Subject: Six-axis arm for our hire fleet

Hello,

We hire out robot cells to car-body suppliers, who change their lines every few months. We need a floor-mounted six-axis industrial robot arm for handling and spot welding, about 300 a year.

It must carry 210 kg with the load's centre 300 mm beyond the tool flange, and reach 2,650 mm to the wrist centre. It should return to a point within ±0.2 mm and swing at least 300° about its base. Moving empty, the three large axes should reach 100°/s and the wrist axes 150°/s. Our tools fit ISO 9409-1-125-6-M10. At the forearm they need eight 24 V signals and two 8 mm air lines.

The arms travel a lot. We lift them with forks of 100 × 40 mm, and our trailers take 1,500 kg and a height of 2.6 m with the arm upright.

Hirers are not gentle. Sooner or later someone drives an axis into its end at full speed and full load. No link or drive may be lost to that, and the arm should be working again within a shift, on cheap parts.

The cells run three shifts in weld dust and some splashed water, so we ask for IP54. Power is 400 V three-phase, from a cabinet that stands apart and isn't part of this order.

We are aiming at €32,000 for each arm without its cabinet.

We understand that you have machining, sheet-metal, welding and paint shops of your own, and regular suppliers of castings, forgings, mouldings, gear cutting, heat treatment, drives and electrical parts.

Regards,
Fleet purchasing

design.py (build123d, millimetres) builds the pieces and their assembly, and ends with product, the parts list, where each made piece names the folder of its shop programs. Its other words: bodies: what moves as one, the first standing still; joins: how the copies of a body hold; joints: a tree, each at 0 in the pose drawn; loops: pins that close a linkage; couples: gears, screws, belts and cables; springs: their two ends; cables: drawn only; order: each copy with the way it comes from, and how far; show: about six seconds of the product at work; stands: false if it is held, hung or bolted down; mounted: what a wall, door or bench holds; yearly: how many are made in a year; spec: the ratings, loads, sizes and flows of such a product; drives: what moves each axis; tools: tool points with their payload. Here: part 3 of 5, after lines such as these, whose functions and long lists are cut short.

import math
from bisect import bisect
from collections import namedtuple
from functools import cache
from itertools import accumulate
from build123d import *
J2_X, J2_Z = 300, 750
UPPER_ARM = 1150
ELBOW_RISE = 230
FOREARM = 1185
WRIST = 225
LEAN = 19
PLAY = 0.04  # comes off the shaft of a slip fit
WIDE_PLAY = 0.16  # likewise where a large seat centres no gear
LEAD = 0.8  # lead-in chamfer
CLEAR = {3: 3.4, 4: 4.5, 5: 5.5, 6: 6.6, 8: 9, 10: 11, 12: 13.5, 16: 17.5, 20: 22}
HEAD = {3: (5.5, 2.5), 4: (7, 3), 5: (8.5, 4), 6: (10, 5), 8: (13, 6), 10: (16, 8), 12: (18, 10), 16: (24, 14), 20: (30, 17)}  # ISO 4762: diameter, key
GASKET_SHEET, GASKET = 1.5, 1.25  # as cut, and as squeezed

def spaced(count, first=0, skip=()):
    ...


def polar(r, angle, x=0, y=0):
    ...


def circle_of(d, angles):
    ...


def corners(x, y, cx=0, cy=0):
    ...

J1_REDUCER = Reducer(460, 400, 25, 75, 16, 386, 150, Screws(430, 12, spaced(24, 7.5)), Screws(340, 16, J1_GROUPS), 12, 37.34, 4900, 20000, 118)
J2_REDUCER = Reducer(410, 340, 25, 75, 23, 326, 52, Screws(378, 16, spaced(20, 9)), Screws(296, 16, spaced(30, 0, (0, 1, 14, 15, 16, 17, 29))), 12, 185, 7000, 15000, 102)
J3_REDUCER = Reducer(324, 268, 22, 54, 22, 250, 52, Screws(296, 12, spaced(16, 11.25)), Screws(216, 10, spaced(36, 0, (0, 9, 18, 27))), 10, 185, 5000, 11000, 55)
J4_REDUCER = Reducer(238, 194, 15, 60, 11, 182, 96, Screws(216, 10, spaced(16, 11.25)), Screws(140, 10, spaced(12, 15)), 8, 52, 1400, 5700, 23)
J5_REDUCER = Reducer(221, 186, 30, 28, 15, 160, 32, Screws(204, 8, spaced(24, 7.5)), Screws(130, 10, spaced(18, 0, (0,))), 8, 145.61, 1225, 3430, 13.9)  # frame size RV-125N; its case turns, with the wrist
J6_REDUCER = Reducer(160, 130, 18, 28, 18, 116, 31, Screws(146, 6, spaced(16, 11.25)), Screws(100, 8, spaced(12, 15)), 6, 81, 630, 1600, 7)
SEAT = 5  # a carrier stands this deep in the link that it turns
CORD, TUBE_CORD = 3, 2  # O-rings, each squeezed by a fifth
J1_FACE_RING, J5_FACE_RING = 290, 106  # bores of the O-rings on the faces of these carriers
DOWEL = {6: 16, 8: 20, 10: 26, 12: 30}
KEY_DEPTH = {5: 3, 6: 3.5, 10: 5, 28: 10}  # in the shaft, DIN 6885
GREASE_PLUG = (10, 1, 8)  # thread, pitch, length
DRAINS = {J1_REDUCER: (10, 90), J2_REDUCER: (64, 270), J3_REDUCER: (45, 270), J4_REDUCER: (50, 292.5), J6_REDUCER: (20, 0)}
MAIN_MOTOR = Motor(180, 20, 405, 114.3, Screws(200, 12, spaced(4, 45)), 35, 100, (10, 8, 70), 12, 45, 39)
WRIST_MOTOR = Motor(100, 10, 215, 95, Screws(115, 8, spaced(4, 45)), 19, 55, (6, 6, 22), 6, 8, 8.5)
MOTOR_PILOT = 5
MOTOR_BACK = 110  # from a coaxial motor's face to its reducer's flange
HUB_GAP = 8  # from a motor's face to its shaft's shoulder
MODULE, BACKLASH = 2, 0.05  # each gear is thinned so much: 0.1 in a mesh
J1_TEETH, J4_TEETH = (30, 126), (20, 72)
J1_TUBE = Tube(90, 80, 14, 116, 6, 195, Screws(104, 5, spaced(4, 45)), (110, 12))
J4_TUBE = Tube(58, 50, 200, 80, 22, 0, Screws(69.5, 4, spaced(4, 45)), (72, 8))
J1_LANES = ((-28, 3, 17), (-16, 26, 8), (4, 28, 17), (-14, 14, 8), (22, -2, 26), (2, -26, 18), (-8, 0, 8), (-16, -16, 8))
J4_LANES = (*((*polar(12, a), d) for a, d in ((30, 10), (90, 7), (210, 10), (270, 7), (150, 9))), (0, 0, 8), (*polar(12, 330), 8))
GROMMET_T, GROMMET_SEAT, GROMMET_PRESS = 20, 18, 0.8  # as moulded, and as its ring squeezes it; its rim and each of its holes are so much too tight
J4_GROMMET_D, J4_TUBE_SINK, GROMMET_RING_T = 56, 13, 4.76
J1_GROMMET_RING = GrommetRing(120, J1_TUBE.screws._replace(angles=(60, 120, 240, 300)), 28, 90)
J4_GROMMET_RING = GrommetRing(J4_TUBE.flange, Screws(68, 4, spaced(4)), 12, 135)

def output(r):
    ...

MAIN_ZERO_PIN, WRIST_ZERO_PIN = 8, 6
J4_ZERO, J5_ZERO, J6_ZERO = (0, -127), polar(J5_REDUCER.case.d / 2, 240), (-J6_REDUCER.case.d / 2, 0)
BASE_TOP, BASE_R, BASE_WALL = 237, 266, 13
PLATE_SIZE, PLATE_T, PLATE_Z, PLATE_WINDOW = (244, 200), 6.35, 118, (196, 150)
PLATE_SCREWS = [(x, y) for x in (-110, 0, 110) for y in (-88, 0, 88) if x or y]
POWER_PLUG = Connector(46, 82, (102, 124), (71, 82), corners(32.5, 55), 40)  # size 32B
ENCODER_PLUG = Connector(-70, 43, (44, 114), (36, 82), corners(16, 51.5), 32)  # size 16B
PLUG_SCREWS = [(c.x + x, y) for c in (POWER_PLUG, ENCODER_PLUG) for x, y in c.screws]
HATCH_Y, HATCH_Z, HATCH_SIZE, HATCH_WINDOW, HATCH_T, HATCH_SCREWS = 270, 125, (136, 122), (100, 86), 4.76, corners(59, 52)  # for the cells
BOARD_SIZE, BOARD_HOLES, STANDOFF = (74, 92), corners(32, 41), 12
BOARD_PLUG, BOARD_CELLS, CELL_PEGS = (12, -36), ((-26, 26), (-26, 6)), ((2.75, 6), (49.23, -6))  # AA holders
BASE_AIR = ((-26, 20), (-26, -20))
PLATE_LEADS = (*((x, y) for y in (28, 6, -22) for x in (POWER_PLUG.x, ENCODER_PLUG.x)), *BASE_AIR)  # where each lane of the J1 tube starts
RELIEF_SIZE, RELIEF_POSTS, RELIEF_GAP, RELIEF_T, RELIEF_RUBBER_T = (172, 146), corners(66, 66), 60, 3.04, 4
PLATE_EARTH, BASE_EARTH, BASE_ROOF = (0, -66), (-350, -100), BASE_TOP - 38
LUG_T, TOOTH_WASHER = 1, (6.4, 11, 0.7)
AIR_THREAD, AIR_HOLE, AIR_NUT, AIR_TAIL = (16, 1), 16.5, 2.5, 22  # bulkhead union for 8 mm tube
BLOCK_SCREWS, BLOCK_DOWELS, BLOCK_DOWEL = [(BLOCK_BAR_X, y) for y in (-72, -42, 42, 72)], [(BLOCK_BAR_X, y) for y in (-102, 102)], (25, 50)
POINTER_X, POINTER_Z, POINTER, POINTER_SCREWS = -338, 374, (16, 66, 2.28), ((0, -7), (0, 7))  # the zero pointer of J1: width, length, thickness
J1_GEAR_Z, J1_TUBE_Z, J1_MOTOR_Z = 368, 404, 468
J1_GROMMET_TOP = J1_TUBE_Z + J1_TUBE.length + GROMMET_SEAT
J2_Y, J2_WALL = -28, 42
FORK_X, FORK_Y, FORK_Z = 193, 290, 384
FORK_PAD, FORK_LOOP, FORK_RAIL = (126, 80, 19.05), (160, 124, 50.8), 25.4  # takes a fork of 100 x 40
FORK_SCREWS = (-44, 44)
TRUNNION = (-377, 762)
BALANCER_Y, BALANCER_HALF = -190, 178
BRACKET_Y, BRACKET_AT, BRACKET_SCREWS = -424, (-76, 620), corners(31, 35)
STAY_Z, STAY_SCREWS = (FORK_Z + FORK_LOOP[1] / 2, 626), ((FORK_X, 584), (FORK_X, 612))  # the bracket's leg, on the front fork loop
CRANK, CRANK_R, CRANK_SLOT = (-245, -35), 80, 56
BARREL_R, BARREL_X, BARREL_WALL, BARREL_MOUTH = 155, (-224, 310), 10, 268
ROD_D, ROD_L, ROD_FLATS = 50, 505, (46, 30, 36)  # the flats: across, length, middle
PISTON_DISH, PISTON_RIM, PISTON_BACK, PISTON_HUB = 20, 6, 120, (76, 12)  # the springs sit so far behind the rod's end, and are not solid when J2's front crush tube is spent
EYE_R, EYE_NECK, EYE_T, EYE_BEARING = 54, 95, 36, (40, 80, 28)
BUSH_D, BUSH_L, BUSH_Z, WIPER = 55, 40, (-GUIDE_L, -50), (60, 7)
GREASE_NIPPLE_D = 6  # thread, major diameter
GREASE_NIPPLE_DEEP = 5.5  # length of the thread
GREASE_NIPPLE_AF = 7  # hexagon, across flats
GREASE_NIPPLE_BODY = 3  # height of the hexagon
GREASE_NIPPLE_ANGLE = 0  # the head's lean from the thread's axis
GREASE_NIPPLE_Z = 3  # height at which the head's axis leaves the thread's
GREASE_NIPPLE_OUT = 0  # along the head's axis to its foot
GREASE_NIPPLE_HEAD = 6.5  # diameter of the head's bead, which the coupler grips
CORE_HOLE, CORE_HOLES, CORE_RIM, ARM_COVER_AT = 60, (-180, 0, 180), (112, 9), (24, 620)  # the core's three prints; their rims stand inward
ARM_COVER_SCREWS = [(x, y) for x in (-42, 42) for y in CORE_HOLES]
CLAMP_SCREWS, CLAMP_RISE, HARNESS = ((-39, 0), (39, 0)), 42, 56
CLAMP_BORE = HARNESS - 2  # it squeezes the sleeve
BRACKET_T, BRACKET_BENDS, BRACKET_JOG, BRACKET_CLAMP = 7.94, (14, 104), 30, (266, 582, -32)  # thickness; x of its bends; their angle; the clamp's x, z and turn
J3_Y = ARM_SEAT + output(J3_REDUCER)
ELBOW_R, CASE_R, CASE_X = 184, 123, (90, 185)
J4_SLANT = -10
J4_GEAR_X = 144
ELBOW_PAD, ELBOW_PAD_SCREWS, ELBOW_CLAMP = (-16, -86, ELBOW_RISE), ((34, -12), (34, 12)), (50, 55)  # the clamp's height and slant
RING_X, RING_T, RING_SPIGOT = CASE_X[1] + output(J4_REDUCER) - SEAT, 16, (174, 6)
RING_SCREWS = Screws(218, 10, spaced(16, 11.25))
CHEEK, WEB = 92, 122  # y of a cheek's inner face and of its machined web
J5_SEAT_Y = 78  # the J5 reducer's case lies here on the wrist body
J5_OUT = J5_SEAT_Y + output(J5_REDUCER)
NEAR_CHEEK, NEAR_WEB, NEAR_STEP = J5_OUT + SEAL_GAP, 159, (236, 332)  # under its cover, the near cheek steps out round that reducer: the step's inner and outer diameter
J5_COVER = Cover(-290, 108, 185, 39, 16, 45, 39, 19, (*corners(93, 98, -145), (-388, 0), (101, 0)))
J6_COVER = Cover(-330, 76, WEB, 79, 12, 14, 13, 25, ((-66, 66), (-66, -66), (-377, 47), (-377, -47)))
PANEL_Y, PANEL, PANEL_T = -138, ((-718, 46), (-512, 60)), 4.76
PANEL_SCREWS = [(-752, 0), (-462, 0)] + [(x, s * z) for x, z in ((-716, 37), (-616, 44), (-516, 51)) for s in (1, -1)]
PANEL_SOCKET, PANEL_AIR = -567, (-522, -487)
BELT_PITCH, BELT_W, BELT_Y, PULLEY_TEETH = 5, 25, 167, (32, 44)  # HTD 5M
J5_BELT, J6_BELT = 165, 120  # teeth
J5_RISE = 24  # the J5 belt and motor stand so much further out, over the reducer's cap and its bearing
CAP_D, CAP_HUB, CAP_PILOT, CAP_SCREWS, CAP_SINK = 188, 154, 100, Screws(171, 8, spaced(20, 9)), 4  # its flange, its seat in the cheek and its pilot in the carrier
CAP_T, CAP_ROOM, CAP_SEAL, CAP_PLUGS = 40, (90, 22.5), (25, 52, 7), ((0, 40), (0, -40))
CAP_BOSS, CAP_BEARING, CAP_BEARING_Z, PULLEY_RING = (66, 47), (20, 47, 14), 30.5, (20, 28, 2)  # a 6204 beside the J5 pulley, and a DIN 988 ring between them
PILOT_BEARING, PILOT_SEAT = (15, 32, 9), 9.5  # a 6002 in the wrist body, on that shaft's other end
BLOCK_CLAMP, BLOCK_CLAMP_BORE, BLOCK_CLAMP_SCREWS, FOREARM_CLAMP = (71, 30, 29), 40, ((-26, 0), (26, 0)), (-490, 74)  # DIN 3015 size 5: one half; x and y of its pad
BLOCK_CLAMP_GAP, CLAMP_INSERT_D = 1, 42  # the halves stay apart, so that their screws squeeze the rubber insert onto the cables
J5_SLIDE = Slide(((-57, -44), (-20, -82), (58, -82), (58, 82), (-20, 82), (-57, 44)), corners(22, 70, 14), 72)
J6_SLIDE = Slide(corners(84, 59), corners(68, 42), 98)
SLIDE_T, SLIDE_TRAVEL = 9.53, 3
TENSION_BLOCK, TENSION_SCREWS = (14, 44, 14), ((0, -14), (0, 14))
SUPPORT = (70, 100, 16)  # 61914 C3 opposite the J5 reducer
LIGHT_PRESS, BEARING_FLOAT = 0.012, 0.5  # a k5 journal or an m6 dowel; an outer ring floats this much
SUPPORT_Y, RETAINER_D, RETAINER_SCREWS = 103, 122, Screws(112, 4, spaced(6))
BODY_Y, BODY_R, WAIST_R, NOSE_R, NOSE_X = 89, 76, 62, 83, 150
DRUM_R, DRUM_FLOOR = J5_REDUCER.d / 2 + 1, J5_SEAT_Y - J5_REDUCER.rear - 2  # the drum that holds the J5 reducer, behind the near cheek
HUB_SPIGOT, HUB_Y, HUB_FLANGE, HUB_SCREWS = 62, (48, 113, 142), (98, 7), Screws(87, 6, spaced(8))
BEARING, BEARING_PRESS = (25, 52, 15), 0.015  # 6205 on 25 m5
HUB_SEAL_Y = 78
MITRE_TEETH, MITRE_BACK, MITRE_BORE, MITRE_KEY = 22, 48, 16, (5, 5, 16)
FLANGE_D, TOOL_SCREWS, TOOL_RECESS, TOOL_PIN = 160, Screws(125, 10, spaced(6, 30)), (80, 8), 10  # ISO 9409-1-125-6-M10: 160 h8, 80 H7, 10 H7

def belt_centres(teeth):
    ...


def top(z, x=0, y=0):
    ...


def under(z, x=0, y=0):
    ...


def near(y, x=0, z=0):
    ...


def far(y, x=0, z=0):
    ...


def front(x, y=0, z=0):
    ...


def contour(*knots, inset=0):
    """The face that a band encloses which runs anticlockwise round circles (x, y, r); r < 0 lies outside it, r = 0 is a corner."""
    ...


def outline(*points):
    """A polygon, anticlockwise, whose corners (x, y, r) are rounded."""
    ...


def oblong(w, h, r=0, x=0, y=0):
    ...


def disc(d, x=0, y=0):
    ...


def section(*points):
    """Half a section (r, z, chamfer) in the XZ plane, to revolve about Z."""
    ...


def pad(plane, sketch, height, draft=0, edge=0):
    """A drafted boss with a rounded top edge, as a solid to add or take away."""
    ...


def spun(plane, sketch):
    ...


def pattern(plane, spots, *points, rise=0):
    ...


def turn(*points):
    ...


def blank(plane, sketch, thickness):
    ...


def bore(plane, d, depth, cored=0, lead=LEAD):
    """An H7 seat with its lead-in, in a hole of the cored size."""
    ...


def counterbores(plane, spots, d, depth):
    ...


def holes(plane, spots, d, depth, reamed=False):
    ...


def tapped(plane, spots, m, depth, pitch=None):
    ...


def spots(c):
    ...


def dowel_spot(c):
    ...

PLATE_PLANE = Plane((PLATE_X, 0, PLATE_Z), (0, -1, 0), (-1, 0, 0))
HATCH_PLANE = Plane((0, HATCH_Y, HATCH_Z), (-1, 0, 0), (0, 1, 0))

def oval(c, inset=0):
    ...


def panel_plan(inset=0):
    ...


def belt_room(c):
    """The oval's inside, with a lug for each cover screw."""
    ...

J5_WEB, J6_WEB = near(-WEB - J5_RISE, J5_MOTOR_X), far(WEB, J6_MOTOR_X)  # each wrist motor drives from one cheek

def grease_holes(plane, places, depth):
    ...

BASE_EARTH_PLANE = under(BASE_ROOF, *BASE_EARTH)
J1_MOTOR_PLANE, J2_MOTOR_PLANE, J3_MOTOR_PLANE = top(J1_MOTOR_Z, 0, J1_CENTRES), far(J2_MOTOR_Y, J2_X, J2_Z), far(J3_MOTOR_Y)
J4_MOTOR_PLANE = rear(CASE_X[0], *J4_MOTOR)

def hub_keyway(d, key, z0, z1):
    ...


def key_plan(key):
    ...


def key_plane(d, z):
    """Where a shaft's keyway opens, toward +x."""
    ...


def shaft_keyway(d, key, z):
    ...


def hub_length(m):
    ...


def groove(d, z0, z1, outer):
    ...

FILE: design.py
def make_j4_ring():
    r, spigot, end, hole = J4_REDUCER, (RING_SPIGOT[0] - WIDE_PLAY) / 2, RING_T + RING_SPIGOT[1], J4_TUBE.d / 2 + 3
    with BuildPart() as ring:
        turn((r.carrier / 2, 0, LEAD), (r.d / 2, 0, 1), (r.d / 2, RING_T, 1), (spigot, RING_T), (spigot, end, LEAD), (hole, end, 1), (hole, SEAT), (r.carrier / 2, SEAT))
        holes(top(end), spots(r.out), CLEAR[10], end - SEAT + 1)
        tapped(top(RING_T), spots(RING_SCREWS), 10, RING_T + 3)
        holes(under(SEAT), dowel_spot(r.out), r.dowel, end - SEAT + 2, reamed=True)
        holes(top(RING_T), dowel_spot(RING_SCREWS), r.dowel, RING_T + 2, reamed=True)
    return ring.part


CAP_FLANGE_Z, CAP_RING_Z = NEAR_WEB - J5_OUT, 20  # from the carrier's face


def make_j5_reducer_cap():
    """It reaches through the near cheek and holds the reducer's carrier to it. Its bearing takes the belt's pull, and its seal shuts the reducer's grease off from both."""
    r, seal, seat, (boss, height), (room, roof) = J5_REDUCER, CAP_SEAL[1] / 2, CAP_BEARING[1] / 2, CAP_BOSS, CAP_ROOM
    pilot, hub, step, floor = (CAP_PILOT - PLAY) / 2, (CAP_HUB - PLAY) / 2, roof + CAP_SEAL[2], CAP_BEARING_Z + CAP_BEARING[2] + BEARING_FLOAT
    outside = (pilot, -SEAT, LEAD), (pilot, 0), (hub, 0, LEAD), (hub, CAP_FLANGE_Z), (CAP_D / 2, CAP_FLANGE_Z, 0.5), (CAP_D / 2, CAP_T, 0.5), (boss / 2, CAP_T), (boss / 2, height, 0.5)
    with BuildPart() as cap:
        turn((room / 2, -SEAT, 0.5), *outside, (seat - 3, height), (seat - 3, floor), (seat, floor), (seat, step, 0.5), (seal, step), (seal, roof, 0.5), (room / 2, roof))
        groove(CAP_HUB - 1.6 * TUBE_CORD, CAP_RING_Z - 1.325, CAP_RING_Z + 1.325, CAP_HUB)
        counterbores(top(CAP_T), spots(r.out), 18, CAP_SINK)
        holes(top(CAP_T - CAP_SINK), spots(r.out), CLEAR[r.out.m], CAP_T - CAP_SINK + 1)
        holes(top(CAP_T), spots(CAP_SCREWS), CLEAR[CAP_SCREWS.m], CAP_T - CAP_FLANGE_Z + 1)
        holes(top(CAP_T), dowel_spot(CAP_SCREWS), r.dowel, CAP_T - CAP_FLANGE_Z + 2, reamed=True)
        holes(under(0), dowel_spot(r.out), r.dowel, DOWEL[r.dowel] / 2 + 3, reamed=True)
        grease_holes(top(CAP_T), CAP_PLUGS, CAP_T - roof + 1)
    return cap.part


def motor_plate(slide):
    with BuildPart() as plate:
        slots = [contour((x - SLIDE_TRAVEL, y, CLEAR[8] / 2), (x + SLIDE_TRAVEL, y, CLEAR[8] / 2)) for x, y in slide.screws]
        blank(top(0), outline(*((x, y, 8) for x, y in slide.plan)) - slots - disc(WRIST_MOTOR.pilot - 1), SLIDE_T)
        bore(under(0), WRIST_MOTOR.pilot, SLIDE_T + 0.5, WRIST_MOTOR.pilot - 1, 0.5)
        tapped(under(0), spots(WRIST_MOTOR.screws), 8, SLIDE_T + 3)
    return plate.part


def make_j5_motor_plate():
    return motor_plate(J5_SLIDE)


def make_j6_motor_plate():
    return motor_plate(J6_SLIDE)


TENSION_PLANE = front(TENSION_BLOCK[0] / 2, 0, 5.5)


def make_tension_block():
    w, length, h = TENSION_BLOCK
    with BuildPart() as block:
        blank(top(0), oblong(w, length, 2), h)
        holes(top(h), TENSION_SCREWS, CLEAR[5], h + 1)
        tapped(TENSION_PLANE, [(0, 0)], 5, w + 2)
    return block.part


def make_support_hub():
    y0, y1, y2 = HUB_Y
    seat, spigot, journal, rim, back = BEARING[1] / 2, (HUB_SPIGOT - PLAY) / 2, (SUPPORT[0] + LIGHT_PRESS) / 2, HUB_FLANGE[0] / 2, BODY_Y + HUB_FLANGE[1]
    outside = (spigot, y0, LEAD), (spigot, BODY_Y), (rim, BODY_Y, 0.5), (rim, back, 0.5), (journal + 2.5, back), (journal + 2.5, SUPPORT_Y), (journal, SUPPORT_Y), (journal, y2, LEAD)
    with BuildPart() as hub:
        turn((seat, y0, 0.5), *outside, (seat, y2, LEAD), (seat, y1), (seat - 3, y1), (seat - 3, y0 + BEARING[2]), (seat, y0 + BEARING[2]))
        groove(HUB_SPIGOT - 1.6 * TUBE_CORD, HUB_SEAL_Y - 1.325, HUB_SEAL_Y + 1.325, HUB_SPIGOT)
        holes(top(back), spots(HUB_SCREWS), CLEAR[HUB_SCREWS.m], HUB_FLANGE[1] + 1)
    return hub.part


RETAINER_T = 6


def make_bearing_retainer():
    z, spigot = SUPPORT_Y + SUPPORT[2] + BEARING_FLOAT, SUPPORT[1] / 2 - 0.1
    with BuildPart() as ring:
        turn((spigot - 4, z), (spigot, z, 0.5), (spigot, WEB), (RETAINER_D / 2, WEB), (RETAINER_D / 2, WEB + RETAINER_T, 0.5), (spigot - 4, WEB + RETAINER_T, LEAD))
        holes(top(WEB + RETAINER_T), spots(RETAINER_SCREWS), CLEAR[RETAINER_SCREWS.m], RETAINER_T + 1)
    return ring.part


PULLEY_FACE, PULLEY_RIM, PULLEY_HUB = BELT_W + 1, 1.5, 2
PULLEY_OUT = BELT_Y + PULLEY_FACE / 2 + PULLEY_RIM
PULLEY_IN = BELT_Y - PULLEY_FACE / 2 - PULLEY_RIM - PULLEY_HUB
PULLEY_KEY_Y, MITRE_KEY_Z, MITRE_TIP = BELT_Y - 1, 36, 19
CIRCLIP_Y = HUB_Y[1] + BEARING[2]


def make_cross_shaft():
    y0, y1, _ = HUB_Y
    journal, nose, tail, end = (BEARING[0] + BEARING_PRESS) / 2, (MITRE_BORE - 0.02) / 2, (WRIST_MOTOR.shaft - 0.02) / 2, PULLEY_OUT - 1.5
    with BuildPart() as shaft:
        turn((0, MITRE_TIP), (nose, MITRE_TIP, 0.5), (nose, y0), (journal, y0, 0.5), (journal, y0 + BEARING[2]), (journal + 3, y0 + BEARING[2]), (journal + 3, y1), (journal, y1), (journal, PULLEY_IN, 1), (tail, PULLEY_IN), (tail, end, 0.5), (0, end))
        groove(23.9, CIRCLIP_Y, CIRCLIP_Y + 1.3, BEARING[0])  # DIN 471-25
        shaft_keyway(MITRE_BORE, MITRE_KEY, MITRE_KEY_Z)
        shaft_keyway(WRIST_MOTOR.shaft, WRIST_MOTOR.key, PULLEY_KEY_Y)
        tapped(top(end), [(0, 0)], WRIST_MOTOR.tip, 15)
    return shaft.part


FLANGE_X = NOSE_X + output(J6_REDUCER) - SEAT
FLANGE_T = WRIST - FLANGE_X


def make_tool_flange():
    r, floor = J6_REDUCER, FLANGE_T - TOOL_RECESS[1]
    with BuildPart() as flange:
        turn((0, SEAT), (r.carrier / 2, SEAT), (r.carrier / 2, 0, LEAD), (FLANGE_D / 2, 0, 1), (FLANGE_D / 2, FLANGE_T, 1.5), (TOOL_RECESS[0] / 2, FLANGE_T, LEAD), (TOOL_RECESS[0] / 2, floor), (0, floor))
        counterbores(top(FLANGE_T), spots(r.out), 14.5, 9)
        holes(top(FLANGE_T - 9), spots(r.out), CLEAR[8], FLANGE_T - 9 - SEAT + 1)
        tapped(top(FLANGE_T), spots(TOOL_SCREWS), 10, FLANGE_T + 3)
        holes(top(FLANGE_T), [(TOOL_SCREWS.d / 2, 0)], TOOL_PIN, 14, reamed=True)
        holes(under(SEAT), dowel_spot(r.out), r.dowel, DOWEL[r.dowel] / 2 + 3, reamed=True)
        holes(top(FLANGE_T), [J6_ZERO], WRIST_ZERO_PIN, FLANGE_T + 2, reamed=True)
    return flange.part


# ================================================================ plate, sheet and bar
def perforated(sketch, places, d):
    return sketch - [disc(d, x, y) for x, y in places]


def flat_piece(sketch, thickness):
    with BuildPart() as sheet:
        blank(top(0), sketch, thickness)
    return sheet.part


def make_connector_plate():
    with BuildPart() as plate:
        blank(top(0), perforated(perforated(oblong(*PLATE_SIZE, 8), PLATE_SCREWS, CLEAR[6]), BASE_AIR, AIR_HOLE) - [oblong(*c.cut, 3, c.x) for c in (POWER_PLUG, ENCODER_PLUG)], PLATE_T)
        tapped(top(PLATE_T), PLUG_SCREWS + RELIEF_POSTS, 4, PLATE_T + 2)
        tapped(top(PLATE_T), [PLATE_EARTH], 6, PLATE_T + 2)
    return plate.part


def make_connector_gasket():
    return flat_piece(perforated(oblong(*PLATE_SIZE, 8), PLATE_SCREWS, CLEAR[6]) - oblong(*PLATE_WINDOW, 12), GASKET_SHEET)


def hatch_plan():
    return perforated(oblong(*HATCH_SIZE, 8), HATCH_SCREWS, CLEAR[6])


def make_battery_hatch():
    with BuildPart() as hatch:
        blank(top(0), hatch_plan(), HATCH_T)
        tapped(top(HATCH_T), [(y, x) for x, y in BOARD_HOLES], 3, HATCH_T + 2)
    return hatch.part


def make_hatch_gasket():
    return flat_piece(hatch_plan() - oblong(*HATCH_WINDOW, 12), GASKET_SHEET)


def cover_gasket(c):
    return flat_piece(perforated(oval(c) - belt_room(c), c.screws, CLEAR[5]), GASKET_SHEET)


def make_j5_cover_gasket():
    return cover_gasket(J5_COVER)


def make_j6_cover_gasket():
    return cover_gasket(J6_COVER)


def make_panel_gasket():
    return flat_piece(perforated(panel_plan() - panel_plan(17), PANEL_SCREWS, CLEAR[4]), GASKET_SHEET)


def grommet(outer, lanes, length):
    # Each hole is slit to the rim with a knife, to take a cable with its plug on
    with BuildPart() as plug:
        extrude(disc(outer), length, dir=(0, 0, 1))
        chamfer(plug.edges().filter_by(GeomType.CIRCLE), LEAD)
        for x, y, d in lanes:
            plain_holes(top(length), [(x, y)], d - GROMMET_PRESS, length)
    return plug.part


def make_j1_grommet():
    """Squeezed between the tube's end and its ring, it grips each cable, so that they twist only below it and draw on the loop in the base."""
    return grommet(J1_TUBE.d + GROMMET_PRESS, J1_LANES, GROMMET_T)


def make_j4_grommet():
    """Squeezed in the tube's head by its ring, it grips each cable: they twist only between it and the forearm's clamp."""
    return grommet(J4_GROMMET_D + GROMMET_PRESS, J4_LANES, GROMMET_T)


def make_clamp_insert():
    return grommet(CLAMP_INSERT_D, J4_LANES, BLOCK_CLAMP[1])


def grommet_ring(t, ring):
    gap = Rot(0, 0, ring.toward) * oblong(ring.d, ring.gap, 0, ring.d / 2)
    return flat_piece(perforated(disc(ring.d) - disc(t.bore) - gap, spots(ring.screws), CLEAR[ring.screws.m]), GROMMET_RING_T)


def make_j1_grommet_ring():
    return grommet_ring(J1_TUBE, J1_GROMMET_RING)


def make_grommet_ring():
    return grommet_ring(J4_TUBE, J4_GROMMET_RING)


def make_zero_pointer():
    width, length, t = POINTER
    return flat_piece(perforated(outline((-width / 2, -13, 2), (width / 2, -13, 2), (width / 2, length - 25), (0, length - 13, 1), (-width / 2, length - 25)), POINTER_SCREWS, CLEAR[4]), t)


def relief_plan(height, room):
    return oblong(RELIEF_SIZE[0], height, 8) - [disc(lane[2] + room, *p) for p, lane in zip(PLATE_LEADS, J1_LANES)]


def make_relief_plate():
    return flat_piece(perforated(relief_plan(RELIEF_SIZE[1], 3) - oblong(40, 40, 6, *PLATE_EARTH), RELIEF_POSTS, CLEAR[4]), RELIEF_T)


def make_relief_rubber():
    """One is bonded to each face of the relief plate: they keep the cables off its edges, and their pull off the sockets' contacts."""
    return flat_piece(relief_plan(90, -GROMMET_PRESS), RELIEF_RUBBER_T)


SOCKET_D, SOCKET_SCREWS = 24, corners(13.5, 13.5, PANEL_SOCKET)


def make_service_panel():
    with BuildPart() as panel:
        blank(top(0), perforated(panel_plan(), PANEL_SCREWS, CLEAR[4] + 0.5) - [disc(SOCKET_D + 0.5, PANEL_SOCKET), *(disc(AIR_HOLE, x) for x in PANEL_AIR)], PANEL_T)
        tapped(top(PANEL_T), SOCKET_SCREWS, 3, PANEL_T + 2)
    return panel.part


ARM_COVER_T = 2.28


def make_arm_cover():
    return flat_piece(perforated(contour(*((0, y, CORE_RIM[0] / 2 - 2) for y in CORE_HOLES[::2])), ARM_COVER_SCREWS, CLEAR[5]), ARM_COVER_T)


def make_fork_pad():
    with BuildPart() as foot:
        blank(top(0), oblong(*FORK_PAD[:2], 8), FORK_PAD[2])
        holes(top(FORK_PAD[2]), [(x, 0) for x in FORK_SCREWS], CLEAR[16], FORK_PAD[2] + 1)
    return foot.part


def make_fork_loop():
    w, h, t = FORK_LOOP
    return flat_piece(outline((0, -h / 2), (w, -h / 2), (w, h / 2), (0, h / 2)) - oblong(w - 2 * FORK_RAIL, h - 2 * FORK_RAIL, 12, w / 2), t)


FORK_SPAN = 2 * FORK_X - FORK_LOOP[2]


def make_fork_rail():
    with BuildPart() as rail:
        Box(FORK_SPAN, FORK_RAIL, FORK_RAIL)
    return rail.part


def strip(path, t, radius):
    """The edge of a bent strip whose right face follows the path (x, z)."""
    side = [Vector(*b) - Vector(*a) for a, b in zip(path, path[1:])]
    normals = [Vector(-s.Y, s.X).normalized() for s in side]
    lower, upper = [], []
    for p, a, b in zip(path, normals[:1] + normals, normals + normals[-1:]):
        q, bend = Vector(*p) + (a + b) * t / (1 + a.dot(b)), a.cross(b).Z
        lower.append((*p, 0 if abs(bend) < 1e-6 else radius + t * (bend > 0)))
        upper.append((q.X, q.Y, 0 if abs(bend) < 1e-6 else radius + t * (bend < 0)))
    return outline(*lower, *upper[::-1])


BEND_R = 10
BRACKET_DROP = (BRACKET_BENDS[1] - BRACKET_BENDS[0]) * math.tan(math.radians(BRACKET_JOG))
BRACKET_CLAMP_PLANE = Plane(top(BRACKET_T - BRACKET_DROP, *BRACKET_CLAMP[:2]).location * Rot(0, 0, BRACKET_CLAMP[2]))

def bracket_plan(stretch=0):
    """The harness bracket from the side; stretch lengthens its waist, for the flat blank."""
    end = ((116, 583, 30), (236, 545, 30), (296, 534, 14), (320, 566, 14), (250, 624, 30), (116, 661, 30))
    plan = outline((-130, 560, 12), (-26, 560, 12), (-8, 583, 10), *((x + stretch + 8, z, r) if x < 200 else (x + stretch, z, r) for x, z, r in end), (-8, 661, 10), (-26, 678, 12), (-130, 678, 12))
    return perforated(plan, [(BRACKET_AT[0] + x, BRACKET_AT[1] + y) for x, y in BRACKET_SCREWS], CLEAR[10])


def make_harness_bracket():
    with BuildPart() as bracket:
        extrude(near(700) * strip([(-140, 0), (BRACKET_BENDS[0], 0), (BRACKET_BENDS[1], -BRACKET_DROP), (340, -BRACKET_DROP)], BRACKET_T, BEND_R), 200, dir=(0, -1, 0))
        extrude(top(-100) * bracket_plan(), 120, dir=(0, 0, 1), mode=Mode.INTERSECT)
        tapped(BRACKET_CLAMP_PLANE, CLAMP_SCREWS, 6, BRACKET_T + 2)
        tapped(top(BRACKET_T - BRACKET_DROP), STAY_SCREWS, 8, BRACKET_T + 3)
    return bracket.part


def make_bracket_stay():
    z0, z1 = STAY_Z
    return flat_piece(perforated(oblong(FORK_LOOP[2], z1 - z0, 0, FORK_X, (z0 + z1) / 2), STAY_SCREWS, CLEAR[8] + 1), BRACKET_T)


ANGLE_LEGS, ANGLE_W, ANGLE_R = (48, 92), 84, 20
ELBOW_CLAMP_PLANE = Plane((0, 0, ELBOW_CLAMP[0]), (0, *polar(1, 90 + ELBOW_CLAMP[1])), (-1, 0, 0))


def make_elbow_bracket():
    with BuildPart() as bracket:
        extrude(near(ANGLE_W / 2) * strip([(0, ANGLE_LEGS[1]), (0, 0), (ANGLE_LEGS[0], 0)], BRACKET_T, BEND_R), ANGLE_W, dir=(0, -1, 0))
        fillet(bracket.edges().filter_by(Axis.X).group_by(Axis.Z)[-1], ANGLE_R)
        holes(top(BRACKET_T), ELBOW_PAD_SCREWS, CLEAR[8], BRACKET_T + 1)
        tapped(ELBOW_CLAMP_PLANE, CLAMP_SCREWS, 6, BRACKET_T + 2)
    return bracket.part


BOARD_T = 1.6


def make_battery_board():
    pegs = [(x + dx, y + dy) for x, y in BOARD_CELLS for dx, dy in CELL_PEGS]
    return flat_piece(perforated(perforated(oblong(*BOARD_SIZE), BOARD_HOLES, 3.2), pegs, 2.6), BOARD_T)


# ================================================================ bought units
def plain_holes(plane, places, d, depth):
    pattern(plane, places, (d / 2, -depth), (0, -depth))


def ring_of(inner, outer, z0, z1):
    with BuildPart() as ring:
        revolve(section((inner / 2, z0), (outer / 2, z0), (outer / 2, z1), (inner / 2, z1)), Axis.Z)
    return ring.part


def seal_z(r):
    return -r.rear / 2


COAXIAL, HOLLOW = (J2_REDUCER, J3_REDUCER), (J1_REDUCER, J4_REDUCER)


def drain_plane(r):
    z, angle = DRAINS[r]
    return Plane(Rot(0, 0, angle) * front(r.d / 2, 0, z).location)


def reducer_case(r):
    """Pin ring with the outer races of the main bearings and the output's lip seal."""
    a, b, s, c, end = 0.3 * r.flange, 0.7 * r.flange, (r.spigot - PLAY) / 2, r.carrier / 2 + 0.03, r.flange + r.front
    with BuildPart() as case:
        revolve(section((c, -r.rear), (s, -r.rear, LEAD), (s, 0), (r.d / 2, 0, 1), (r.d / 2, r.flange, 1), (s, r.flange), (s, end, LEAD), (c, end), (c, b + 0.03), (c + 3, b + 0.03), (c + 3, a - 0.03), (c, a - 0.03)), Axis.Z)
        add(ring_of(r.spigot - 1.6 * CORD, r.spigot + 2, seal_z(r) - 2, seal_z(r) + 2), mode=Mode.SUBTRACT)
        plain_holes(top(r.flange), spots(r.case), CLEAR[r.case.m], r.flange)
        plain_holes(under(0), dowel_spot(r.case), r.dowel, DOWEL[r.dowel] / 2)
        if r in DRAINS:
            plain_holes(drain_plane(r), [(0, 0)], GREASE_PLUG[0], (r.d - r.carrier) / 2 + 1)
        if r is J5_REDUCER:
            plain_holes(top(r.flange), [J5_ZERO], CLEAR[WRIST_ZERO_PIN], r.flange)
        if r is J6_REDUCER:
            plain_holes(top(r.flange), [J6_ZERO], WRIST_ZERO_PIN, 10)
    return case.part


def thread_depth(c):
    return 2 * c.m


def reducer_carrier(r):
    """Output carrier with its cranks and cycloid discs."""
    free = r in (*COAXIAL, J5_REDUCER)  # these have no bearing for their input
    a, b, c, hole, end = 0.3 * r.flange, 0.7 * r.flange, (r.carrier - PLAY) / 2, r.bore / 2 + (0.5 if free else 0.03), output(r)
    with BuildPart() as carrier:
        inside = [(hole, end)] if r in (*HOLLOW, J5_REDUCER) else [(0, end), (0, r.flange + 3), (hole, r.flange + 3)]
        race = [] if free else [(hole, b + 0.03), (hole + 3, b + 0.03), (hole + 3, a - 0.03), (hole, a - 0.03)]
        revolve(section((hole, -r.rear), (c, -r.rear), (c, a), (c + 3, a), (c + 3, b), (c, b), (c, end, 0.5), *inside, *race), Axis.Z)
        if r in DRAINS and r is not J1_REDUCER:  # the grease's way between the ring pins
            plain_holes(under(-r.rear), circle_of(r.carrier, spaced(4, DRAINS[r][1])), 7, r.rear + DRAINS[r][0] + GREASE_PLUG[0] / 2)
        plain_holes(top(end), spots(r.out), r.out.m, thread_depth(r.out) + 2)
        if r is J1_REDUCER:
            add(ring_of(J1_FACE_RING - 1, J1_FACE_RING + 2 * CORD + 1, end - 0.8 * CORD, end), mode=Mode.SUBTRACT)
        if r is J5_REDUCER:
            add(spun(top(end), section((0, 0), (0, -SEAT - 1), (CAP_PILOT / 2, -SEAT - 1), (CAP_PILOT / 2, -LEAD), (CAP_PILOT / 2 + LEAD, 0))), mode=Mode.SUBTRACT)
            add(ring_of(J5_FACE_RING - 0.7, J5_FACE_RING + 2 * TUBE_CORD + 0.7, end - 0.8 * TUBE_CORD, end), mode=Mode.SUBTRACT)
        plain_holes(top(end), dowel_spot(r.out), r.dowel, DOWEL[r.dowel] / 2)
    return carrier.part


def input_collar(r):
    return ring_of(r.bore - 1, r.bore + 5.9, 0.3 * r.flange, 0.7 * r.flange)


def coaxial_input(r):
    """It has no bearing of its own: a long screw holds it on the motor's keyed shaft, and it goes in with the motor."""
    m, z = MAIN_MOTOR, HUB_GAP - MOTOR_BACK
    with BuildPart() as gear:
        revolve(section((m.shaft / 2, z, 0.5), (r.bore / 2, z, LEAD), (r.bore / 2, r.flange, 2), (CLEAR[m.tip] / 2, r.flange), (CLEAR[m.tip] / 2, z + hub_length(m)), (m.shaft / 2, z + hub_length(m))), Axis.Z)
        plain_holes(top(r.flange), [(0, 0)], HEAD[m.tip][0] + 2, m.tip)
        hub_keyway(m.shaft, m.key, z, z + hub_length(m))
    return gear.part


def lip_seal(d, outer, w):
    """DIN 3760 A with its garter spring; the air side lies on z = 0."""
    r, h = d / 2, (outer - d) / 2
    ring = [(0.93, 0), (1, 0.1), (1, 0.9), (0.93, 1), (0.76, 1), (0.72, 0.95), (0.72, 0.28)]
    lip = [(0.3, 0.28), (0.25, 0.42), (0.3, 0.56), (0.3, 0.76), (0.36, 0.8), (0.36, 0.88), (0.3, 0.95), (0.23, 0.95), (0, 0.72), (0.205, 0.28), (0.22, 0)]
    with BuildPart() as seal:
        with BuildSketch(Plane.XZ):
            with BuildLine():
                Polyline(*[(r + a * h, b * w) for a, b in ring], *[(r + a * w, b * w) for a, b in lip], close=True)
            make_face()
            with Locations((r + 0.34 * w, 0.66 * w)):
                Circle(0.07 * w)
        revolve(axis=Axis.Z)
    return seal.part


def tube_seal_plane(r):
    """Where a lip seal keeps the gears' grease from running out along the cable tube."""
    return top(-r.rear) if r is J1_REDUCER else under(output(r) - 1)


def sleeve_input(r, t, g, plane):
    """The hollow input of a reducer; the centre gear is screwed to it at the plane, and the tube's seal sits in its other end."""
    with BuildPart() as sleeve:
        add(ring_of(t.d + 4, r.bore, min(-r.rear, plane.origin.Z), max(output(r) - 1, plane.origin.Z)))
        add(input_collar(r))
        add(plane * ring_of(t.d + 4, g.bore - PLAY, 0, g.web - 3))
        add(tube_seal_plane(r) * ring_of(0, t.seal[0], 0, t.seal[1] + 0.3), mode=Mode.SUBTRACT)
        plain_holes(plane, spots(g.screws), g.screws.m, thread_depth(g.screws) + 2)
    return sleeve.part


J1_GEAR_PLANE, J4_GEAR_PLANE = top(J1_GEAR_Z - BASE_TOP), under(J4_GEAR_X - CASE_X[1])
J5_SHAFT_Z = J5_RISE - J5_SEAT_Y  # in the reducer, where the pulley's sizes count from
J5_SHAFT_END, PILOT_Z = top(J5_SHAFT_Z + PULLEY_OUT - 1.5), DRUM_FLOOR - PILOT_SEAT - J5_SEAT_Y


# The input gears of J5 and J6 come with their reducers; their shafts are finished to suit pulley and mitre gear
def make_j5_input():
    """It runs in a bearing on each side of its teeth, 125 apart; each locates it one way. It goes in through the carrier, the small bearing first."""
    r, m, end, step = J5_REDUCER, WRIST_MOTOR, J5_SHAFT_END.origin.Z, J5_SHAFT_Z + PULLEY_IN - 0.5
    journal, pilot, seal = (CAP_BEARING[0] + LIGHT_PRESS) / 2, (PILOT_BEARING[0] + LIGHT_PRESS) / 2, CAP_SEAL[0] / 2
    neck, teeth_end, shoulder = PILOT_Z + PILOT_BEARING[2], output(r) - SEAT - 1, output(r) + CAP_BEARING_Z
    outer_end = (seal, shoulder, 0.5), (journal, shoulder), (journal, step, 0.3), (m.shaft / 2, step), (m.shaft / 2, end, 0.5), (0, end)
    with BuildPart() as shaft:
        revolve(section((0, PILOT_Z), (pilot, PILOT_Z, 0.5), (pilot, neck), (pilot + 2, neck), (pilot + 2, r.flange), (r.bore / 2, r.flange, 1), (r.bore / 2, teeth_end, 1), (seal, teeth_end), *outer_end), Axis.Z)
        shaft_keyway(m.shaft, m.key, J5_SHAFT_Z + PULLEY_KEY_Y)
        plain_holes(J5_SHAFT_END, [(0, 0)], m.tip, 16)
    return shaft.part


def make_j6_input():
    r, z = J6_REDUCER, MITRE_BACK - NOSE_X
    with BuildPart() as shaft:
        revolve(section((0, MITRE_TIP - NOSE_X), (MITRE_BORE / 2, MITRE_TIP - NOSE_X, 0.5), (MITRE_BORE / 2, z), (BEARING[0] / 2, z, 0.5), (BEARING[0] / 2, z + BEARING[2]), (r.bore / 2, z + BEARING[2]), (r.bore / 2, r.flange), (0, r.flange)), Axis.Z)
        add(input_collar(r))
        shaft_keyway(MITRE_BORE, MITRE_KEY, MITRE_KEY_Z - NOSE_X)
    return shaft.part


def octagon(side, diagonal):
    h, k = side / 2, diagonal / math.sqrt(2) - side / 2
    return outline(*((x, y, 3) for x, y in ((h, -k), (h, k), (k, h), (-k, h), (-h, k), (-h, -k), (-k, -h), (k, -h))))


def rotor_section(m, gap=0):
    journal, drum, back = m.shaft / 2 + 2.5 + gap / 10, 0.27 * m.side + gap, -0.62 * m.length
    return [(journal, -m.plate - 10 + gap / 10), (drum, -m.plate - 10 + gap / 10), (drum, back - gap / 10), (journal, back - gap / 10), (journal, -0.9 * m.length - gap), (0, -0.9 * m.length - gap)]


def motor_sockets(m):
    """Where the power and the encoder cable leave their plugs, and which way."""
    if m is WRIST_MOTOR:
        return [((x, 30, -m.length - 8), (0, 1, 0)) for x in (-12, 12)]
    return [((m.side / 2 + 22, y, z * m.length + 46), (0, 0, 1)) for y, z in ((-14, -0.52), (18, -0.9))]


def motor_case(m):
    """Stator, brake and encoder in their housings, with both plugs."""
    waist = m.screws.d - HEAD[m.screws.m][0] - 4
    with BuildPart() as case:
        extrude(octagon(m.side, 1.33 * m.side), m.plate, dir=(0, 0, -1))
        add(ring_of(0, m.pilot - PLAY, 0, MOTOR_PILOT))
        for z0, z1, less in ((m.plate / m.length, 0.66, 2), (0.66, 0.67, 8), (0.67, 0.84, 2), (0.84, 0.85, 8)):
            extrude(top(-z0 * m.length) * octagon(m.side - less, waist - less + 2), (z1 - z0) * m.length, dir=(0, 0, -1))
        add(pad(under(-0.85 * m.length), octagon(m.side - 6, waist - 4), 0.15 * m.length, 0, 2))
        for (at, way), d in zip(motor_sockets(m), (16, 14) if m is WRIST_MOTOR else (34, 24)):
            at, way = Vector(at), Vector(way)
            add(Solid.make_cylinder(d / 2, 40, Plane(at, z_dir=-way)))
            foot = at - way * 34
            add(Solid.make_box(d, d, 12, Plane(foot - Vector(d / 2, d / 2, 0))) if m is WRIST_MOTOR else Solid.make_box(36, d + 2, d + 2, Plane(foot - Vector(26, d / 2 + 1, d / 2 + 6))))
        revolve(section((0, MOTOR_PILOT), (m.shaft / 2 + 2.55, MOTOR_PILOT), *rotor_section(m, 0.5)), Axis.Z, mode=Mode.SUBTRACT)
        plain_holes(top(0), spots(m.screws), CLEAR[m.screws.m], m.plate)
        if m is not WRIST_MOTOR:
            add(ring_of(m.pilot + 2, m.pilot + 7.4, -0.8 * TUBE_CORD, 0), mode=Mode.SUBTRACT)
    return case.part


def motor_key_z(m):
    return m.reach - m.key[2] / 2 - 5


def motor_rotor(m):
    with BuildPart() as rotor:
        revolve(section((0, m.reach), (m.shaft / 2 - 0.01, m.reach, 0.5), (m.shaft / 2 - 0.01, HUB_GAP), (m.shaft / 2 + 2.5, HUB_GAP), *rotor_section(m)), Axis.Z)
        shaft_keyway(m.shaft, m.key, motor_key_z(m))
        plain_holes(top(m.reach), [(0, 0)], m.tip, 2.5 * m.tip + 1)
    return rotor.part


def parallel_key(key):
    with BuildPart() as bar:
        extrude(top(-KEY_DEPTH[key[0]]) * key_plan(key), key[1], dir=(0, 0, 1))
    return bar.part


def pulley(count, hub):
    """HTD 5M, flanged; the hub's end lies on z = 0."""
    r, length = count * BELT_PITCH / (2 * math.pi) - 0.572, hub + PULLEY_FACE + 2 * PULLEY_RIM
    with BuildSketch() as toothed:
        Circle(r)
        with PolarLocations(r, count):
            add(outline((0.3, -1.65), (0.3, 1.65), (-2.16, 1.55, 1.45), (-2.16, -1.55, 1.45)), mode=Mode.SUBTRACT)
    with BuildPart() as wheel:
        add(ring_of(0, 36, 0, length))
        extrude(top(hub + PULLEY_RIM) * toothed.sketch, PULLEY_FACE, dir=(0, 0, 1))
        add([ring_of(0, 2 * r + 6, z, z + PULLEY_RIM) for z in (hub, length - PULLEY_RIM)])
        plain_holes(top(length), [(0, 0)], WRIST_MOTOR.shaft, length)
        hub_keyway(WRIST_MOTOR.shaft, WRIST_MOTOR.key, 0, length)
    return wheel.part


def belt_run(count):
    """Pitch radii, centre distance, slope and length of a straight run."""
    r1, r2 = (n * BELT_PITCH / (2 * math.pi) for n in PULLEY_TEETH)
    c = belt_centres(count)
    a = math.asin((r1 - r2) / c)
    return r1, r2, c, a, c * math.cos(a)


def belt(count):
    """HTD 5M round the motor pulley at the origin and the driven pulley on +x."""
    r1, r2, c, a, run = belt_run(count)

    def point(s, h):
        if s < run:
            return (r1 + h) * math.sin(a) + s * math.cos(a), (r1 + h) * math.cos(a) - s * math.sin(a)
        if (s := s - run) < r2 * (math.pi - 2 * a):
            return polar(r2 + h, math.degrees(math.pi / 2 - a - s / r2), c)
        if (s := s - r2 * (math.pi - 2 * a)) < run:
            return c + (r2 + h) * math.sin(a) - s * math.cos(a), -(r2 + h) * math.cos(a) - s * math.sin(a)
        return polar(r1 + h, math.degrees(a - math.pi / 2 - (s - run) / r1))

    tooth = ((-1.6, -0.6), (-0.8, -2.4), (0.8, -2.4), (1.6, -0.6))
    inside = Face(Wire.make_polygon([point((k + 0.5) * BELT_PITCH + u, h) for k in range(count) for u, h in tooth]))
    with BuildPart() as band:
        extrude(top(-BELT_W / 2) * (contour((0, 0, r1 + 1.17), (c, 0, r2 + 1.17)) - inside), BELT_W, dir=(0, 0, 1))
    return band.part


def pulley_turns(count):
    """The turn of each pulley at which its grooves meet the belt's teeth."""
    r1, r2, c, a, run = belt_run(count)
    first = (BELT_PITCH / 2 - run) % BELT_PITCH
    return math.degrees(math.pi / 2 - a + BELT_PITCH / 2 / r1) % (360 / PULLEY_TEETH[0]), math.degrees(math.pi / 2 - a - first / r2) % (360 / PULLEY_TEETH[1])


def make_mitre_gear():
    """Module 2, the apex at the origin, a tooth on +x."""
    r, k, small = MODULE * MITRE_TEETH / 2, math.sqrt(0.5), 0.72
    flank = ((-3.2, 1.95), (-1.2, 1.75), (0, 1.44), (1, 1.06), (1.9, 0.62))  # height over the pitch cone, half thickness
    big = [Vector(r + k * h, side * t, r - k * h) for side, row in ((-1, flank), (1, flank[::-1])) for h, t in row]
    tooth = Solid.make_loft([Wire.make_polygon([p * f for p in big]) for f in (small, 1)], ruled=True)
    root = (r - 2.5 * k, r + 2.5 * k)
    with BuildPart() as gear:
        revolve(section((MITRE_BORE / 2, small * root[1]), (small * root[0], small * root[1]), root, (16, root[1] + 4.2), (16, MITRE_BACK), (MITRE_BORE / 2, MITRE_BACK)), Axis.Z)
        with PolarLocations(0, MITRE_TEETH):
            add(tooth)
        hub_keyway(MITRE_BORE, MITRE_KEY, 10, MITRE_BACK)
        plain_holes(key_plane(32, MITRE_KEY_Z), [(0, 0)], 5, 8)
    return gear.part


def inner_ring(size):
    return ring_of(size[0], size[0] + 0.32 * (size[1] - size[0]), 0, size[2])


def outer_ring(size):
    return ring_of(size[0] + 0.32 * (size[1] - size[0]) + 0.06, size[1], 0, size[2])


def floating_bearing():
    race, middle = SUPPORT[0] + 0.32 * (SUPPORT[1] - SUPPORT[0]), SUPPORT[2] / 2
    balls = lambda play: ring_of(race - 1, race + 8 + 2 * play, middle - 3 - play, middle + 3 + play)
    return inner_ring(SUPPORT) + balls(0), outer_ring(SUPPORT) - balls(0.03)


def o_ring(inner, cord):
    with BuildPart() as ring:
        Torus((inner + cord) / 2, cord / 2)
    return ring.part


def socket(z, key, depth):
    extrude(top(z) * hexagon(key), depth, dir=(0, 0, -1), mode=Mode.SUBTRACT)


@cache
def cap_screw(m, length):
    with BuildPart() as screw:
        revolve(section((0, -length), (m / 2, -length, min(0.1 * m, 0.6)), (m / 2, 0), (HEAD[m][0] / 2, 0), (HEAD[m][0] / 2, m, 0.1 * m), (0, m)), Axis.Z)
        socket(m, HEAD[m][1], 0.55 * m)
    return screw.part


def set_screw(m, length):
    with BuildPart() as screw:
        revolve(section((0, -length), (m / 2, -length, 0.1 * m), (m / 2, 0), (0, 0)), Axis.Z)
        socket(0, m / 2, 0.4 * m)
    return screw.part


CLAMP_W, CLAMP_EAR = 42, 12


def make_clamp_saddle():
    with BuildPart() as saddle:
        extrude(oblong(96, CLAMP_W, 17), CLAMP_RISE, dir=(0, 0, 1))
        extrude(near(CLAMP_W) * disc(CLAMP_BORE, 0, CLAMP_RISE), 2 * CLAMP_W, dir=(0, -1, 0), mode=Mode.SUBTRACT)
        plain_holes(top(CLAMP_RISE), CLAMP_SCREWS, CLEAR[6], CLAMP_RISE)
    return saddle.part


def make_clamp_cap():
    with BuildPart() as cap:
        add(pad(top(0), oblong(96, CLAMP_W - 10, 12), CLAMP_EAR))
        add(spun(near(0), section((0, -CLAMP_W / 2), (39, -CLAMP_W / 2, 2), (39, -12), (37, -10), (37, 10), (39, 12), (39, CLAMP_W / 2, 2), (0, CLAMP_W / 2))))
        split(bisect_by=Plane.XY)
        add(pad(near(CLAMP_W), disc(CLAMP_BORE), 2 * CLAMP_W), mode=Mode.SUBTRACT)
        plain_holes(top(40), CLAMP_SCREWS, 11, 40 - CLAMP_EAR)
        plain_holes(top(CLAMP_EAR), CLAMP_SCREWS, CLEAR[6], CLAMP_EAR)
    return cap.part


HOUSING_H, HOOD_H = 30, 92


def bulkhead_socket(c):
    """Bulkhead housing with its insert and two locking levers."""
    with BuildPart() as housing:
        add(pad(top(0), oblong(*c.flange, 4), 5))
        add(pad(top(-14), oblong(c.cut[0] - 2, c.cut[1] - 4, 3), 14))
        add(pad(top(0), oblong(c.width, 92, 5), HOUSING_H))
        for x in (-c.width / 2 - 4, c.width / 2):
            for y in (-36, 36):
                add(pad(front(x), contour((y, 16, 9), (0.9 * y, 42, 11)), 4))
                add([pad(front(x + math.copysign(2, x)), disc(8, *pin), 4) for pin in ((y, 16), (0.9 * y, 42))])
        plain_holes(top(5), c.screws, CLEAR[4], 5)
    return housing.part


def hooded_plug(c):
    """Hood with a top entry and its cable gland."""
    with BuildPart() as hood:
        loft([top(z) * oblong(c.width - less, h, 6) for z, less, h in ((0, 0.2, 96), (22, 0.2, 98), (HOOD_H, 3, 76))], ruled=True)
        extrude(top(HOOD_H) * Face(Wire.make_polygon([polar(c.gland / 2 + 7, a) for a in spaced(6, 30)])), 8, dir=(0, 0, 1))
        r = c.gland / 2
        revolve(section((0, HOOD_H), (r + 3, HOOD_H), (r + 3, HOOD_H + 14), (r + 6, HOOD_H + 14), (r + 6, HOOD_H + 26, 4), (r - 4, HOOD_H + 26), (r - 4, HOOD_H + 18), (0, HOOD_H + 18)), Axis.Z)
    return hood.part


def make_cable_clamp():
    """One half of a block clamp."""
    w, t, h = BLOCK_CLAMP
    with BuildPart() as half:
        extrude(oblong(w, t, 4), h - BLOCK_CLAMP_GAP / 2, dir=(0, 0, 1))
        add(spun(near(0, 0, h), section((0, -t / 2), (BLOCK_CLAMP_BORE / 2 + 1.5, -t / 2), (BLOCK_CLAMP_BORE / 2, 3 - t / 2), (BLOCK_CLAMP_BORE / 2, t / 2 - 3), (BLOCK_CLAMP_BORE / 2 + 1.5, t / 2), (0, t / 2))), mode=Mode.SUBTRACT)
        plain_holes(top(h), BLOCK_CLAMP_SCREWS, CLEAR[6], h)
    return half.part


def make_signal_socket():
    with BuildPart() as body:
        add(pad(top(0), oblong(35, 35, 3), 3))
        revolve(section((0, -14), (SOCKET_D / 2, -14), (SOCKET_D / 2, 0), (13, 0), (13, 16, 1), (10, 16), (10, 8), (0, 8)), Axis.Z)
        plain_holes(top(3), [(x - PANEL_SOCKET, y) for x, y in SOCKET_SCREWS], CLEAR[3], 3)
    return body.part


def hexagon(flats):
    return Face(Wire.make_polygon([polar(flats / math.sqrt(3), a) for a in spaced(6)]))


def make_air_fitting():
    """Bulkhead union: a tube pushes into either end."""
    r = AIR_THREAD[0] / 2
    with BuildPart() as fitting:
        extrude(hexagon(19), 7, dir=(0, 0, 1))
        revolve(section((0, -AIR_TAIL), (7, -AIR_TAIL, 0.5), (7, 6 - AIR_TAIL), (r, 6 - AIR_TAIL), (r, 0), (8.5, 0), (8.5, 16, 1), (0, 16)), Axis.Z)
        plain_holes(top(16), [(0, 0)], 8, 16 + AIR_TAIL)
    return fitting.part


def make_air_nut():
    with BuildPart() as nut:
        extrude(hexagon(19) - disc(AIR_THREAD[0]), AIR_NUT, dir=(0, 0, 1))
    return nut.part


LUG_END = (26.5, 0, 3.35)


def make_earth_lug():
    """Crimp ring terminal M6 with its sleeve; the wire leaves along +x."""
    with BuildPart() as lug:
        extrude(disc(12) + oblong(14, 4.8, 0, 7) - disc(6.4), LUG_T, dir=(0, 0, 1))
        add(spun(front(0, 0, LUG_END[2]), section((2, 13), (3.3, 13), (3.3, LUG_END[0]), (2, LUG_END[0]))))
    return lug.part


def stud_buffer(b):
    with BuildPart() as buffer:
        revolve(section((0, -b.stud), (b.m / 2, -b.stud), (b.m / 2, 0), (b.d / 2, 0), (b.d / 2, b.height, 1.5), (0, b.height)), Axis.Z)
    return buffer.part


def make_stop_dowel():
    d, length = BLOCK_DOWEL[0] + LIGHT_PRESS, BLOCK_DOWEL[1]
    with BuildPart() as pin:
        revolve(section((0, -length / 2), (d / 2, -length / 2, 1.5), (d / 2, length / 2, 1.5), (0, length / 2)), Axis.Z)
    return pin.part


def standoff(m, flats, length):
    with BuildPart() as post:
        extrude(hexagon(flats), length, dir=(0, 0, 1))
        add(ring_of(0, m, -1.5 * m, 0))
        plain_holes(top(length), [(0, 0)], m, 2.5 * m)
    return post.part


def make_rod_wiper():
    """Its steel case is pressed in; the lip points outward, to +z."""
    r, (d, w) = (ROD_D - PLAY) / 2, WIPER
    with BuildPart() as wiper:
        revolve(section((r + 1, 0), (d / 2, 0, 0.4), (d / 2, w), (r + 2.5, w), (r + 0.8, w + 3), (r, w + 3), (r + 1, w - 2)), Axis.Z)
    return wiper.part


def make_grease_nipple_nipple():
    lean = math.radians(GREASE_NIPPLE_ANGLE)
    along = (math.sin(lean), 0, math.cos(lean))
    with BuildPart() as nipple:
        Cylinder(GREASE_NIPPLE_D / 2, GREASE_NIPPLE_DEEP, align=(Align.CENTER, Align.CENTER, Align.MAX))
        chamfer(nipple.edges().group_by(Axis.Z)[0], 0.6)
        with BuildSketch():
            RegularPolygon(GREASE_NIPPLE_AF / 2, 6, major_radius=False, rotation=30)  # a flat faces +x
        extrude(amount=GREASE_NIPPLE_BODY)
        with BuildSketch(Plane(origin=(0, 0, GREASE_NIPPLE_Z), x_dir=(along[2], 0, -along[0]), z_dir=(0, -1, 0))):  # half the head
            f = GREASE_NIPPLE_OUT
            Polygon((0, 0), (3, 0), (3, f), (2.45, f + 1.4), (2.45, f + 2.8), (GREASE_NIPPLE_HEAD / 2, f + 3.8), (GREASE_NIPPLE_HEAD / 2, f + 4.9), (1.6, f + 7.5), (0, f + 7.5), align=None)
        revolve(axis=Axis((0, 0, GREASE_NIPPLE_Z), along))
        with Locations(Plane(origin=(0, 0, GREASE_NIPPLE_Z), x_dir=(along[2], 0, -along[0]), z_dir=along).offset(GREASE_NIPPLE_OUT + 7.5)):
            Cylinder(1, 1, mode=Mode.SUBTRACT)
            with Locations((0, 0, -0.9)):
                Sphere(0.9)  # the ball that closes it
        with Locations((0, 0, -GREASE_NIPPLE_DEEP)):
            Cylinder(1.25, GREASE_NIPPLE_DEEP + GREASE_NIPPLE_Z, align=(Align.CENTER, Align.CENTER, Align.MIN), mode=Mode.SUBTRACT)
    return nipple.part


def make_circlip():
    with BuildPart() as clip:
        extrude(disc(30.4) - disc(23.9) - oblong(10, 3, 0, 14), 1.2, dir=(0, 0, 1))
    return clip.part


# ================================================================ the pose, and where each unit sits
def at(plane, x=0, y=0, z=0, turn=0):
    return plane.location * Location((x, y, z), (0, 0, turn))


def point(place, x=0, y=0, z=0):
    return [round(v, 3) for v in (place * Pos(x, y, z)).position]


def way(place, x=0, y=0, z=1):
    return [round(v, 6) for v in (place * Pos(x, y, z)).position - place.position]


WORLD = Location()
ARM = Pos(J2_X, 0, J2_Z) * Rot(0, -LEAN, 0)
ELBOW = Pos((ARM * Pos(0, 0, UPPER_ARM)).position)
HAND = ELBOW * Pos(FOREARM, 0, ELBOW_RISE)
PIN = (ARM * Pos(CRANK[0], BALANCER_Y, CRANK[1])).position
PIN_X = math.dist(TRUNNION, (PIN.X, PIN.Z))
BALANCER = Pos(TRUNNION[0], BALANCER_Y, TRUNNION[1]) * Rot(0, math.degrees(math.atan2(TRUNNION[1] - PIN.Z, PIN.X - TRUNNION[0])), 0)
ROD_X = PIN_X - EYE_NECK - ROD_L
LID, PISTON, EYE = BALANCER * at(front(BARREL_X[1])), BALANCER * at(front(ROD_X)), BALANCER * at(near(0, PIN_X))
SPRING_FOOT = PISTON * Pos(0, 0, -PISTON_DISH)
FLIP = Rot(180, 0, 0)

J1_CASE = J1_CARRIER = at(top(BASE_TOP))
J2_CASE, J2_CARRIER = at(near(J2_Y, J2_X, J2_Z)), ARM * at(near(J2_Y))
J3_CASE, J3_CARRIER = ELBOW * at(near(J3_Y)), ARM * at(near(J3_Y, 0, UPPER_ARM))
J4_CASE = J4_CARRIER = ELBOW * at(front(CASE_X[1], 0, ELBOW_RISE))
J5_CASE = J5_CARRIER = HAND * at(near(-J5_SEAT_Y))

J6_CASE = J6_CARRIER = HAND * at(front(NOSE_X))
REDUCERS = {"J1": (J1_REDUCER, J1_CASE, J1_CARRIER), "J2": (J2_REDUCER, J2_CASE, J2_CARRIER), "J3": (J3_REDUCER, J3_CASE, J3_CARRIER), "J4": (J4_REDUCER, J4_CASE, J4_CARRIER), "J5": (J5_REDUCER, J5_CASE, J5_CARRIER), "J6": (J6_REDUCER, J6_CASE, J6_CARRIER)}
J1_WHEEL, J4_WHEEL = J1_CASE * at(J1_GEAR_PLANE), J4_CASE * at(J4_GEAR_PLANE)

SLIDES = [HAND * at(J5_WEB), HAND * at(J6_WEB)]
TENSIONERS = [SLIDES[0] * Pos(J5_SLIDE.block, 0), SLIDES[1] * Pos(J6_SLIDE.block, 0)]
J5_TURNS, J6_TURNS = pulley_turns(J5_BELT), pulley_turns(J6_BELT)
J4_TURN = 180 + (180 + J4_SLANT * sum(J4_TEETH)) / J4_TEETH[0]
# Each motor's face; a main motor's plugs point along local x.
MOTORS = [at(J1_MOTOR_PLANE, turn=180) * FLIP, at(J2_MOTOR_PLANE, turn=180) * FLIP, ELBOW * at(J3_MOTOR_PLANE, turn=180) * FLIP, ELBOW * at(J4_MOTOR_PLANE) * FLIP, *SLIDES]
ROTORS = [m * Rot(0, 0, a) for m, a in zip(MOTORS, (6, 0, 0, J4_TURN, J5_TURNS[0], J6_TURNS[0]))]
J2_INPUT, J3_INPUT = J2_CASE * Rot(0, 0, 180), J3_CASE * Rot(0, 0, 180)
J5_PULLEY, CROSS = HAND * at(near(-J5_RISE), turn=J5_TURNS[1]), HAND * at(far(0), turn=J6_TURNS[1])
J5_INPUT, CAP = J5_CASE * Rot(0, 0, J5_TURNS[1]), HAND * at(near(-J5_OUT))
J6_TURN = 180 / MITRE_TEETH - J6_TURNS[1]
J6_INPUT, J6_MITRE = J6_CASE * Rot(0, 0, J6_TURN), HAND * at(front(0), turn=J6_TURN)
HUB, RING, FLANGE = HAND * at(far(0)), ELBOW * at(front(RING_X, 0, ELBOW_RISE)), HAND * at(front(FLANGE_X))
COVERS = [HAND * at(near(-J5_COVER.rim), z=GASKET), HAND * at(far(J6_COVER.rim), z=GASKET)]
PANEL_AT, PLATE = HAND * at(near(PANEL_Y), z=GASKET), at(PLATE_PLANE, z=GASKET)
HATCH = at(HATCH_PLANE, z=GASKET)
BOARD = HATCH * Rot(0, 0, 90) * FLIP * Pos(0, 0, STANDOFF)
RELIEF = PLATE * Pos(0, 0, -RELIEF_GAP - RELIEF_T)
EARTHS = [PLATE * FLIP * Pos(PLATE_EARTH[0], -PLATE_EARTH[1]), at(BASE_EARTH_PLANE)]
J1_GROMMET, J4_GROMMET = at(top(J1_GROMMET_TOP - GROMMET_SEAT)), ELBOW * at(front(CASE_X[0] - J4_TUBE.plate + GROMMET_SEAT - GROMMET_T, 0, ELBOW_RISE))
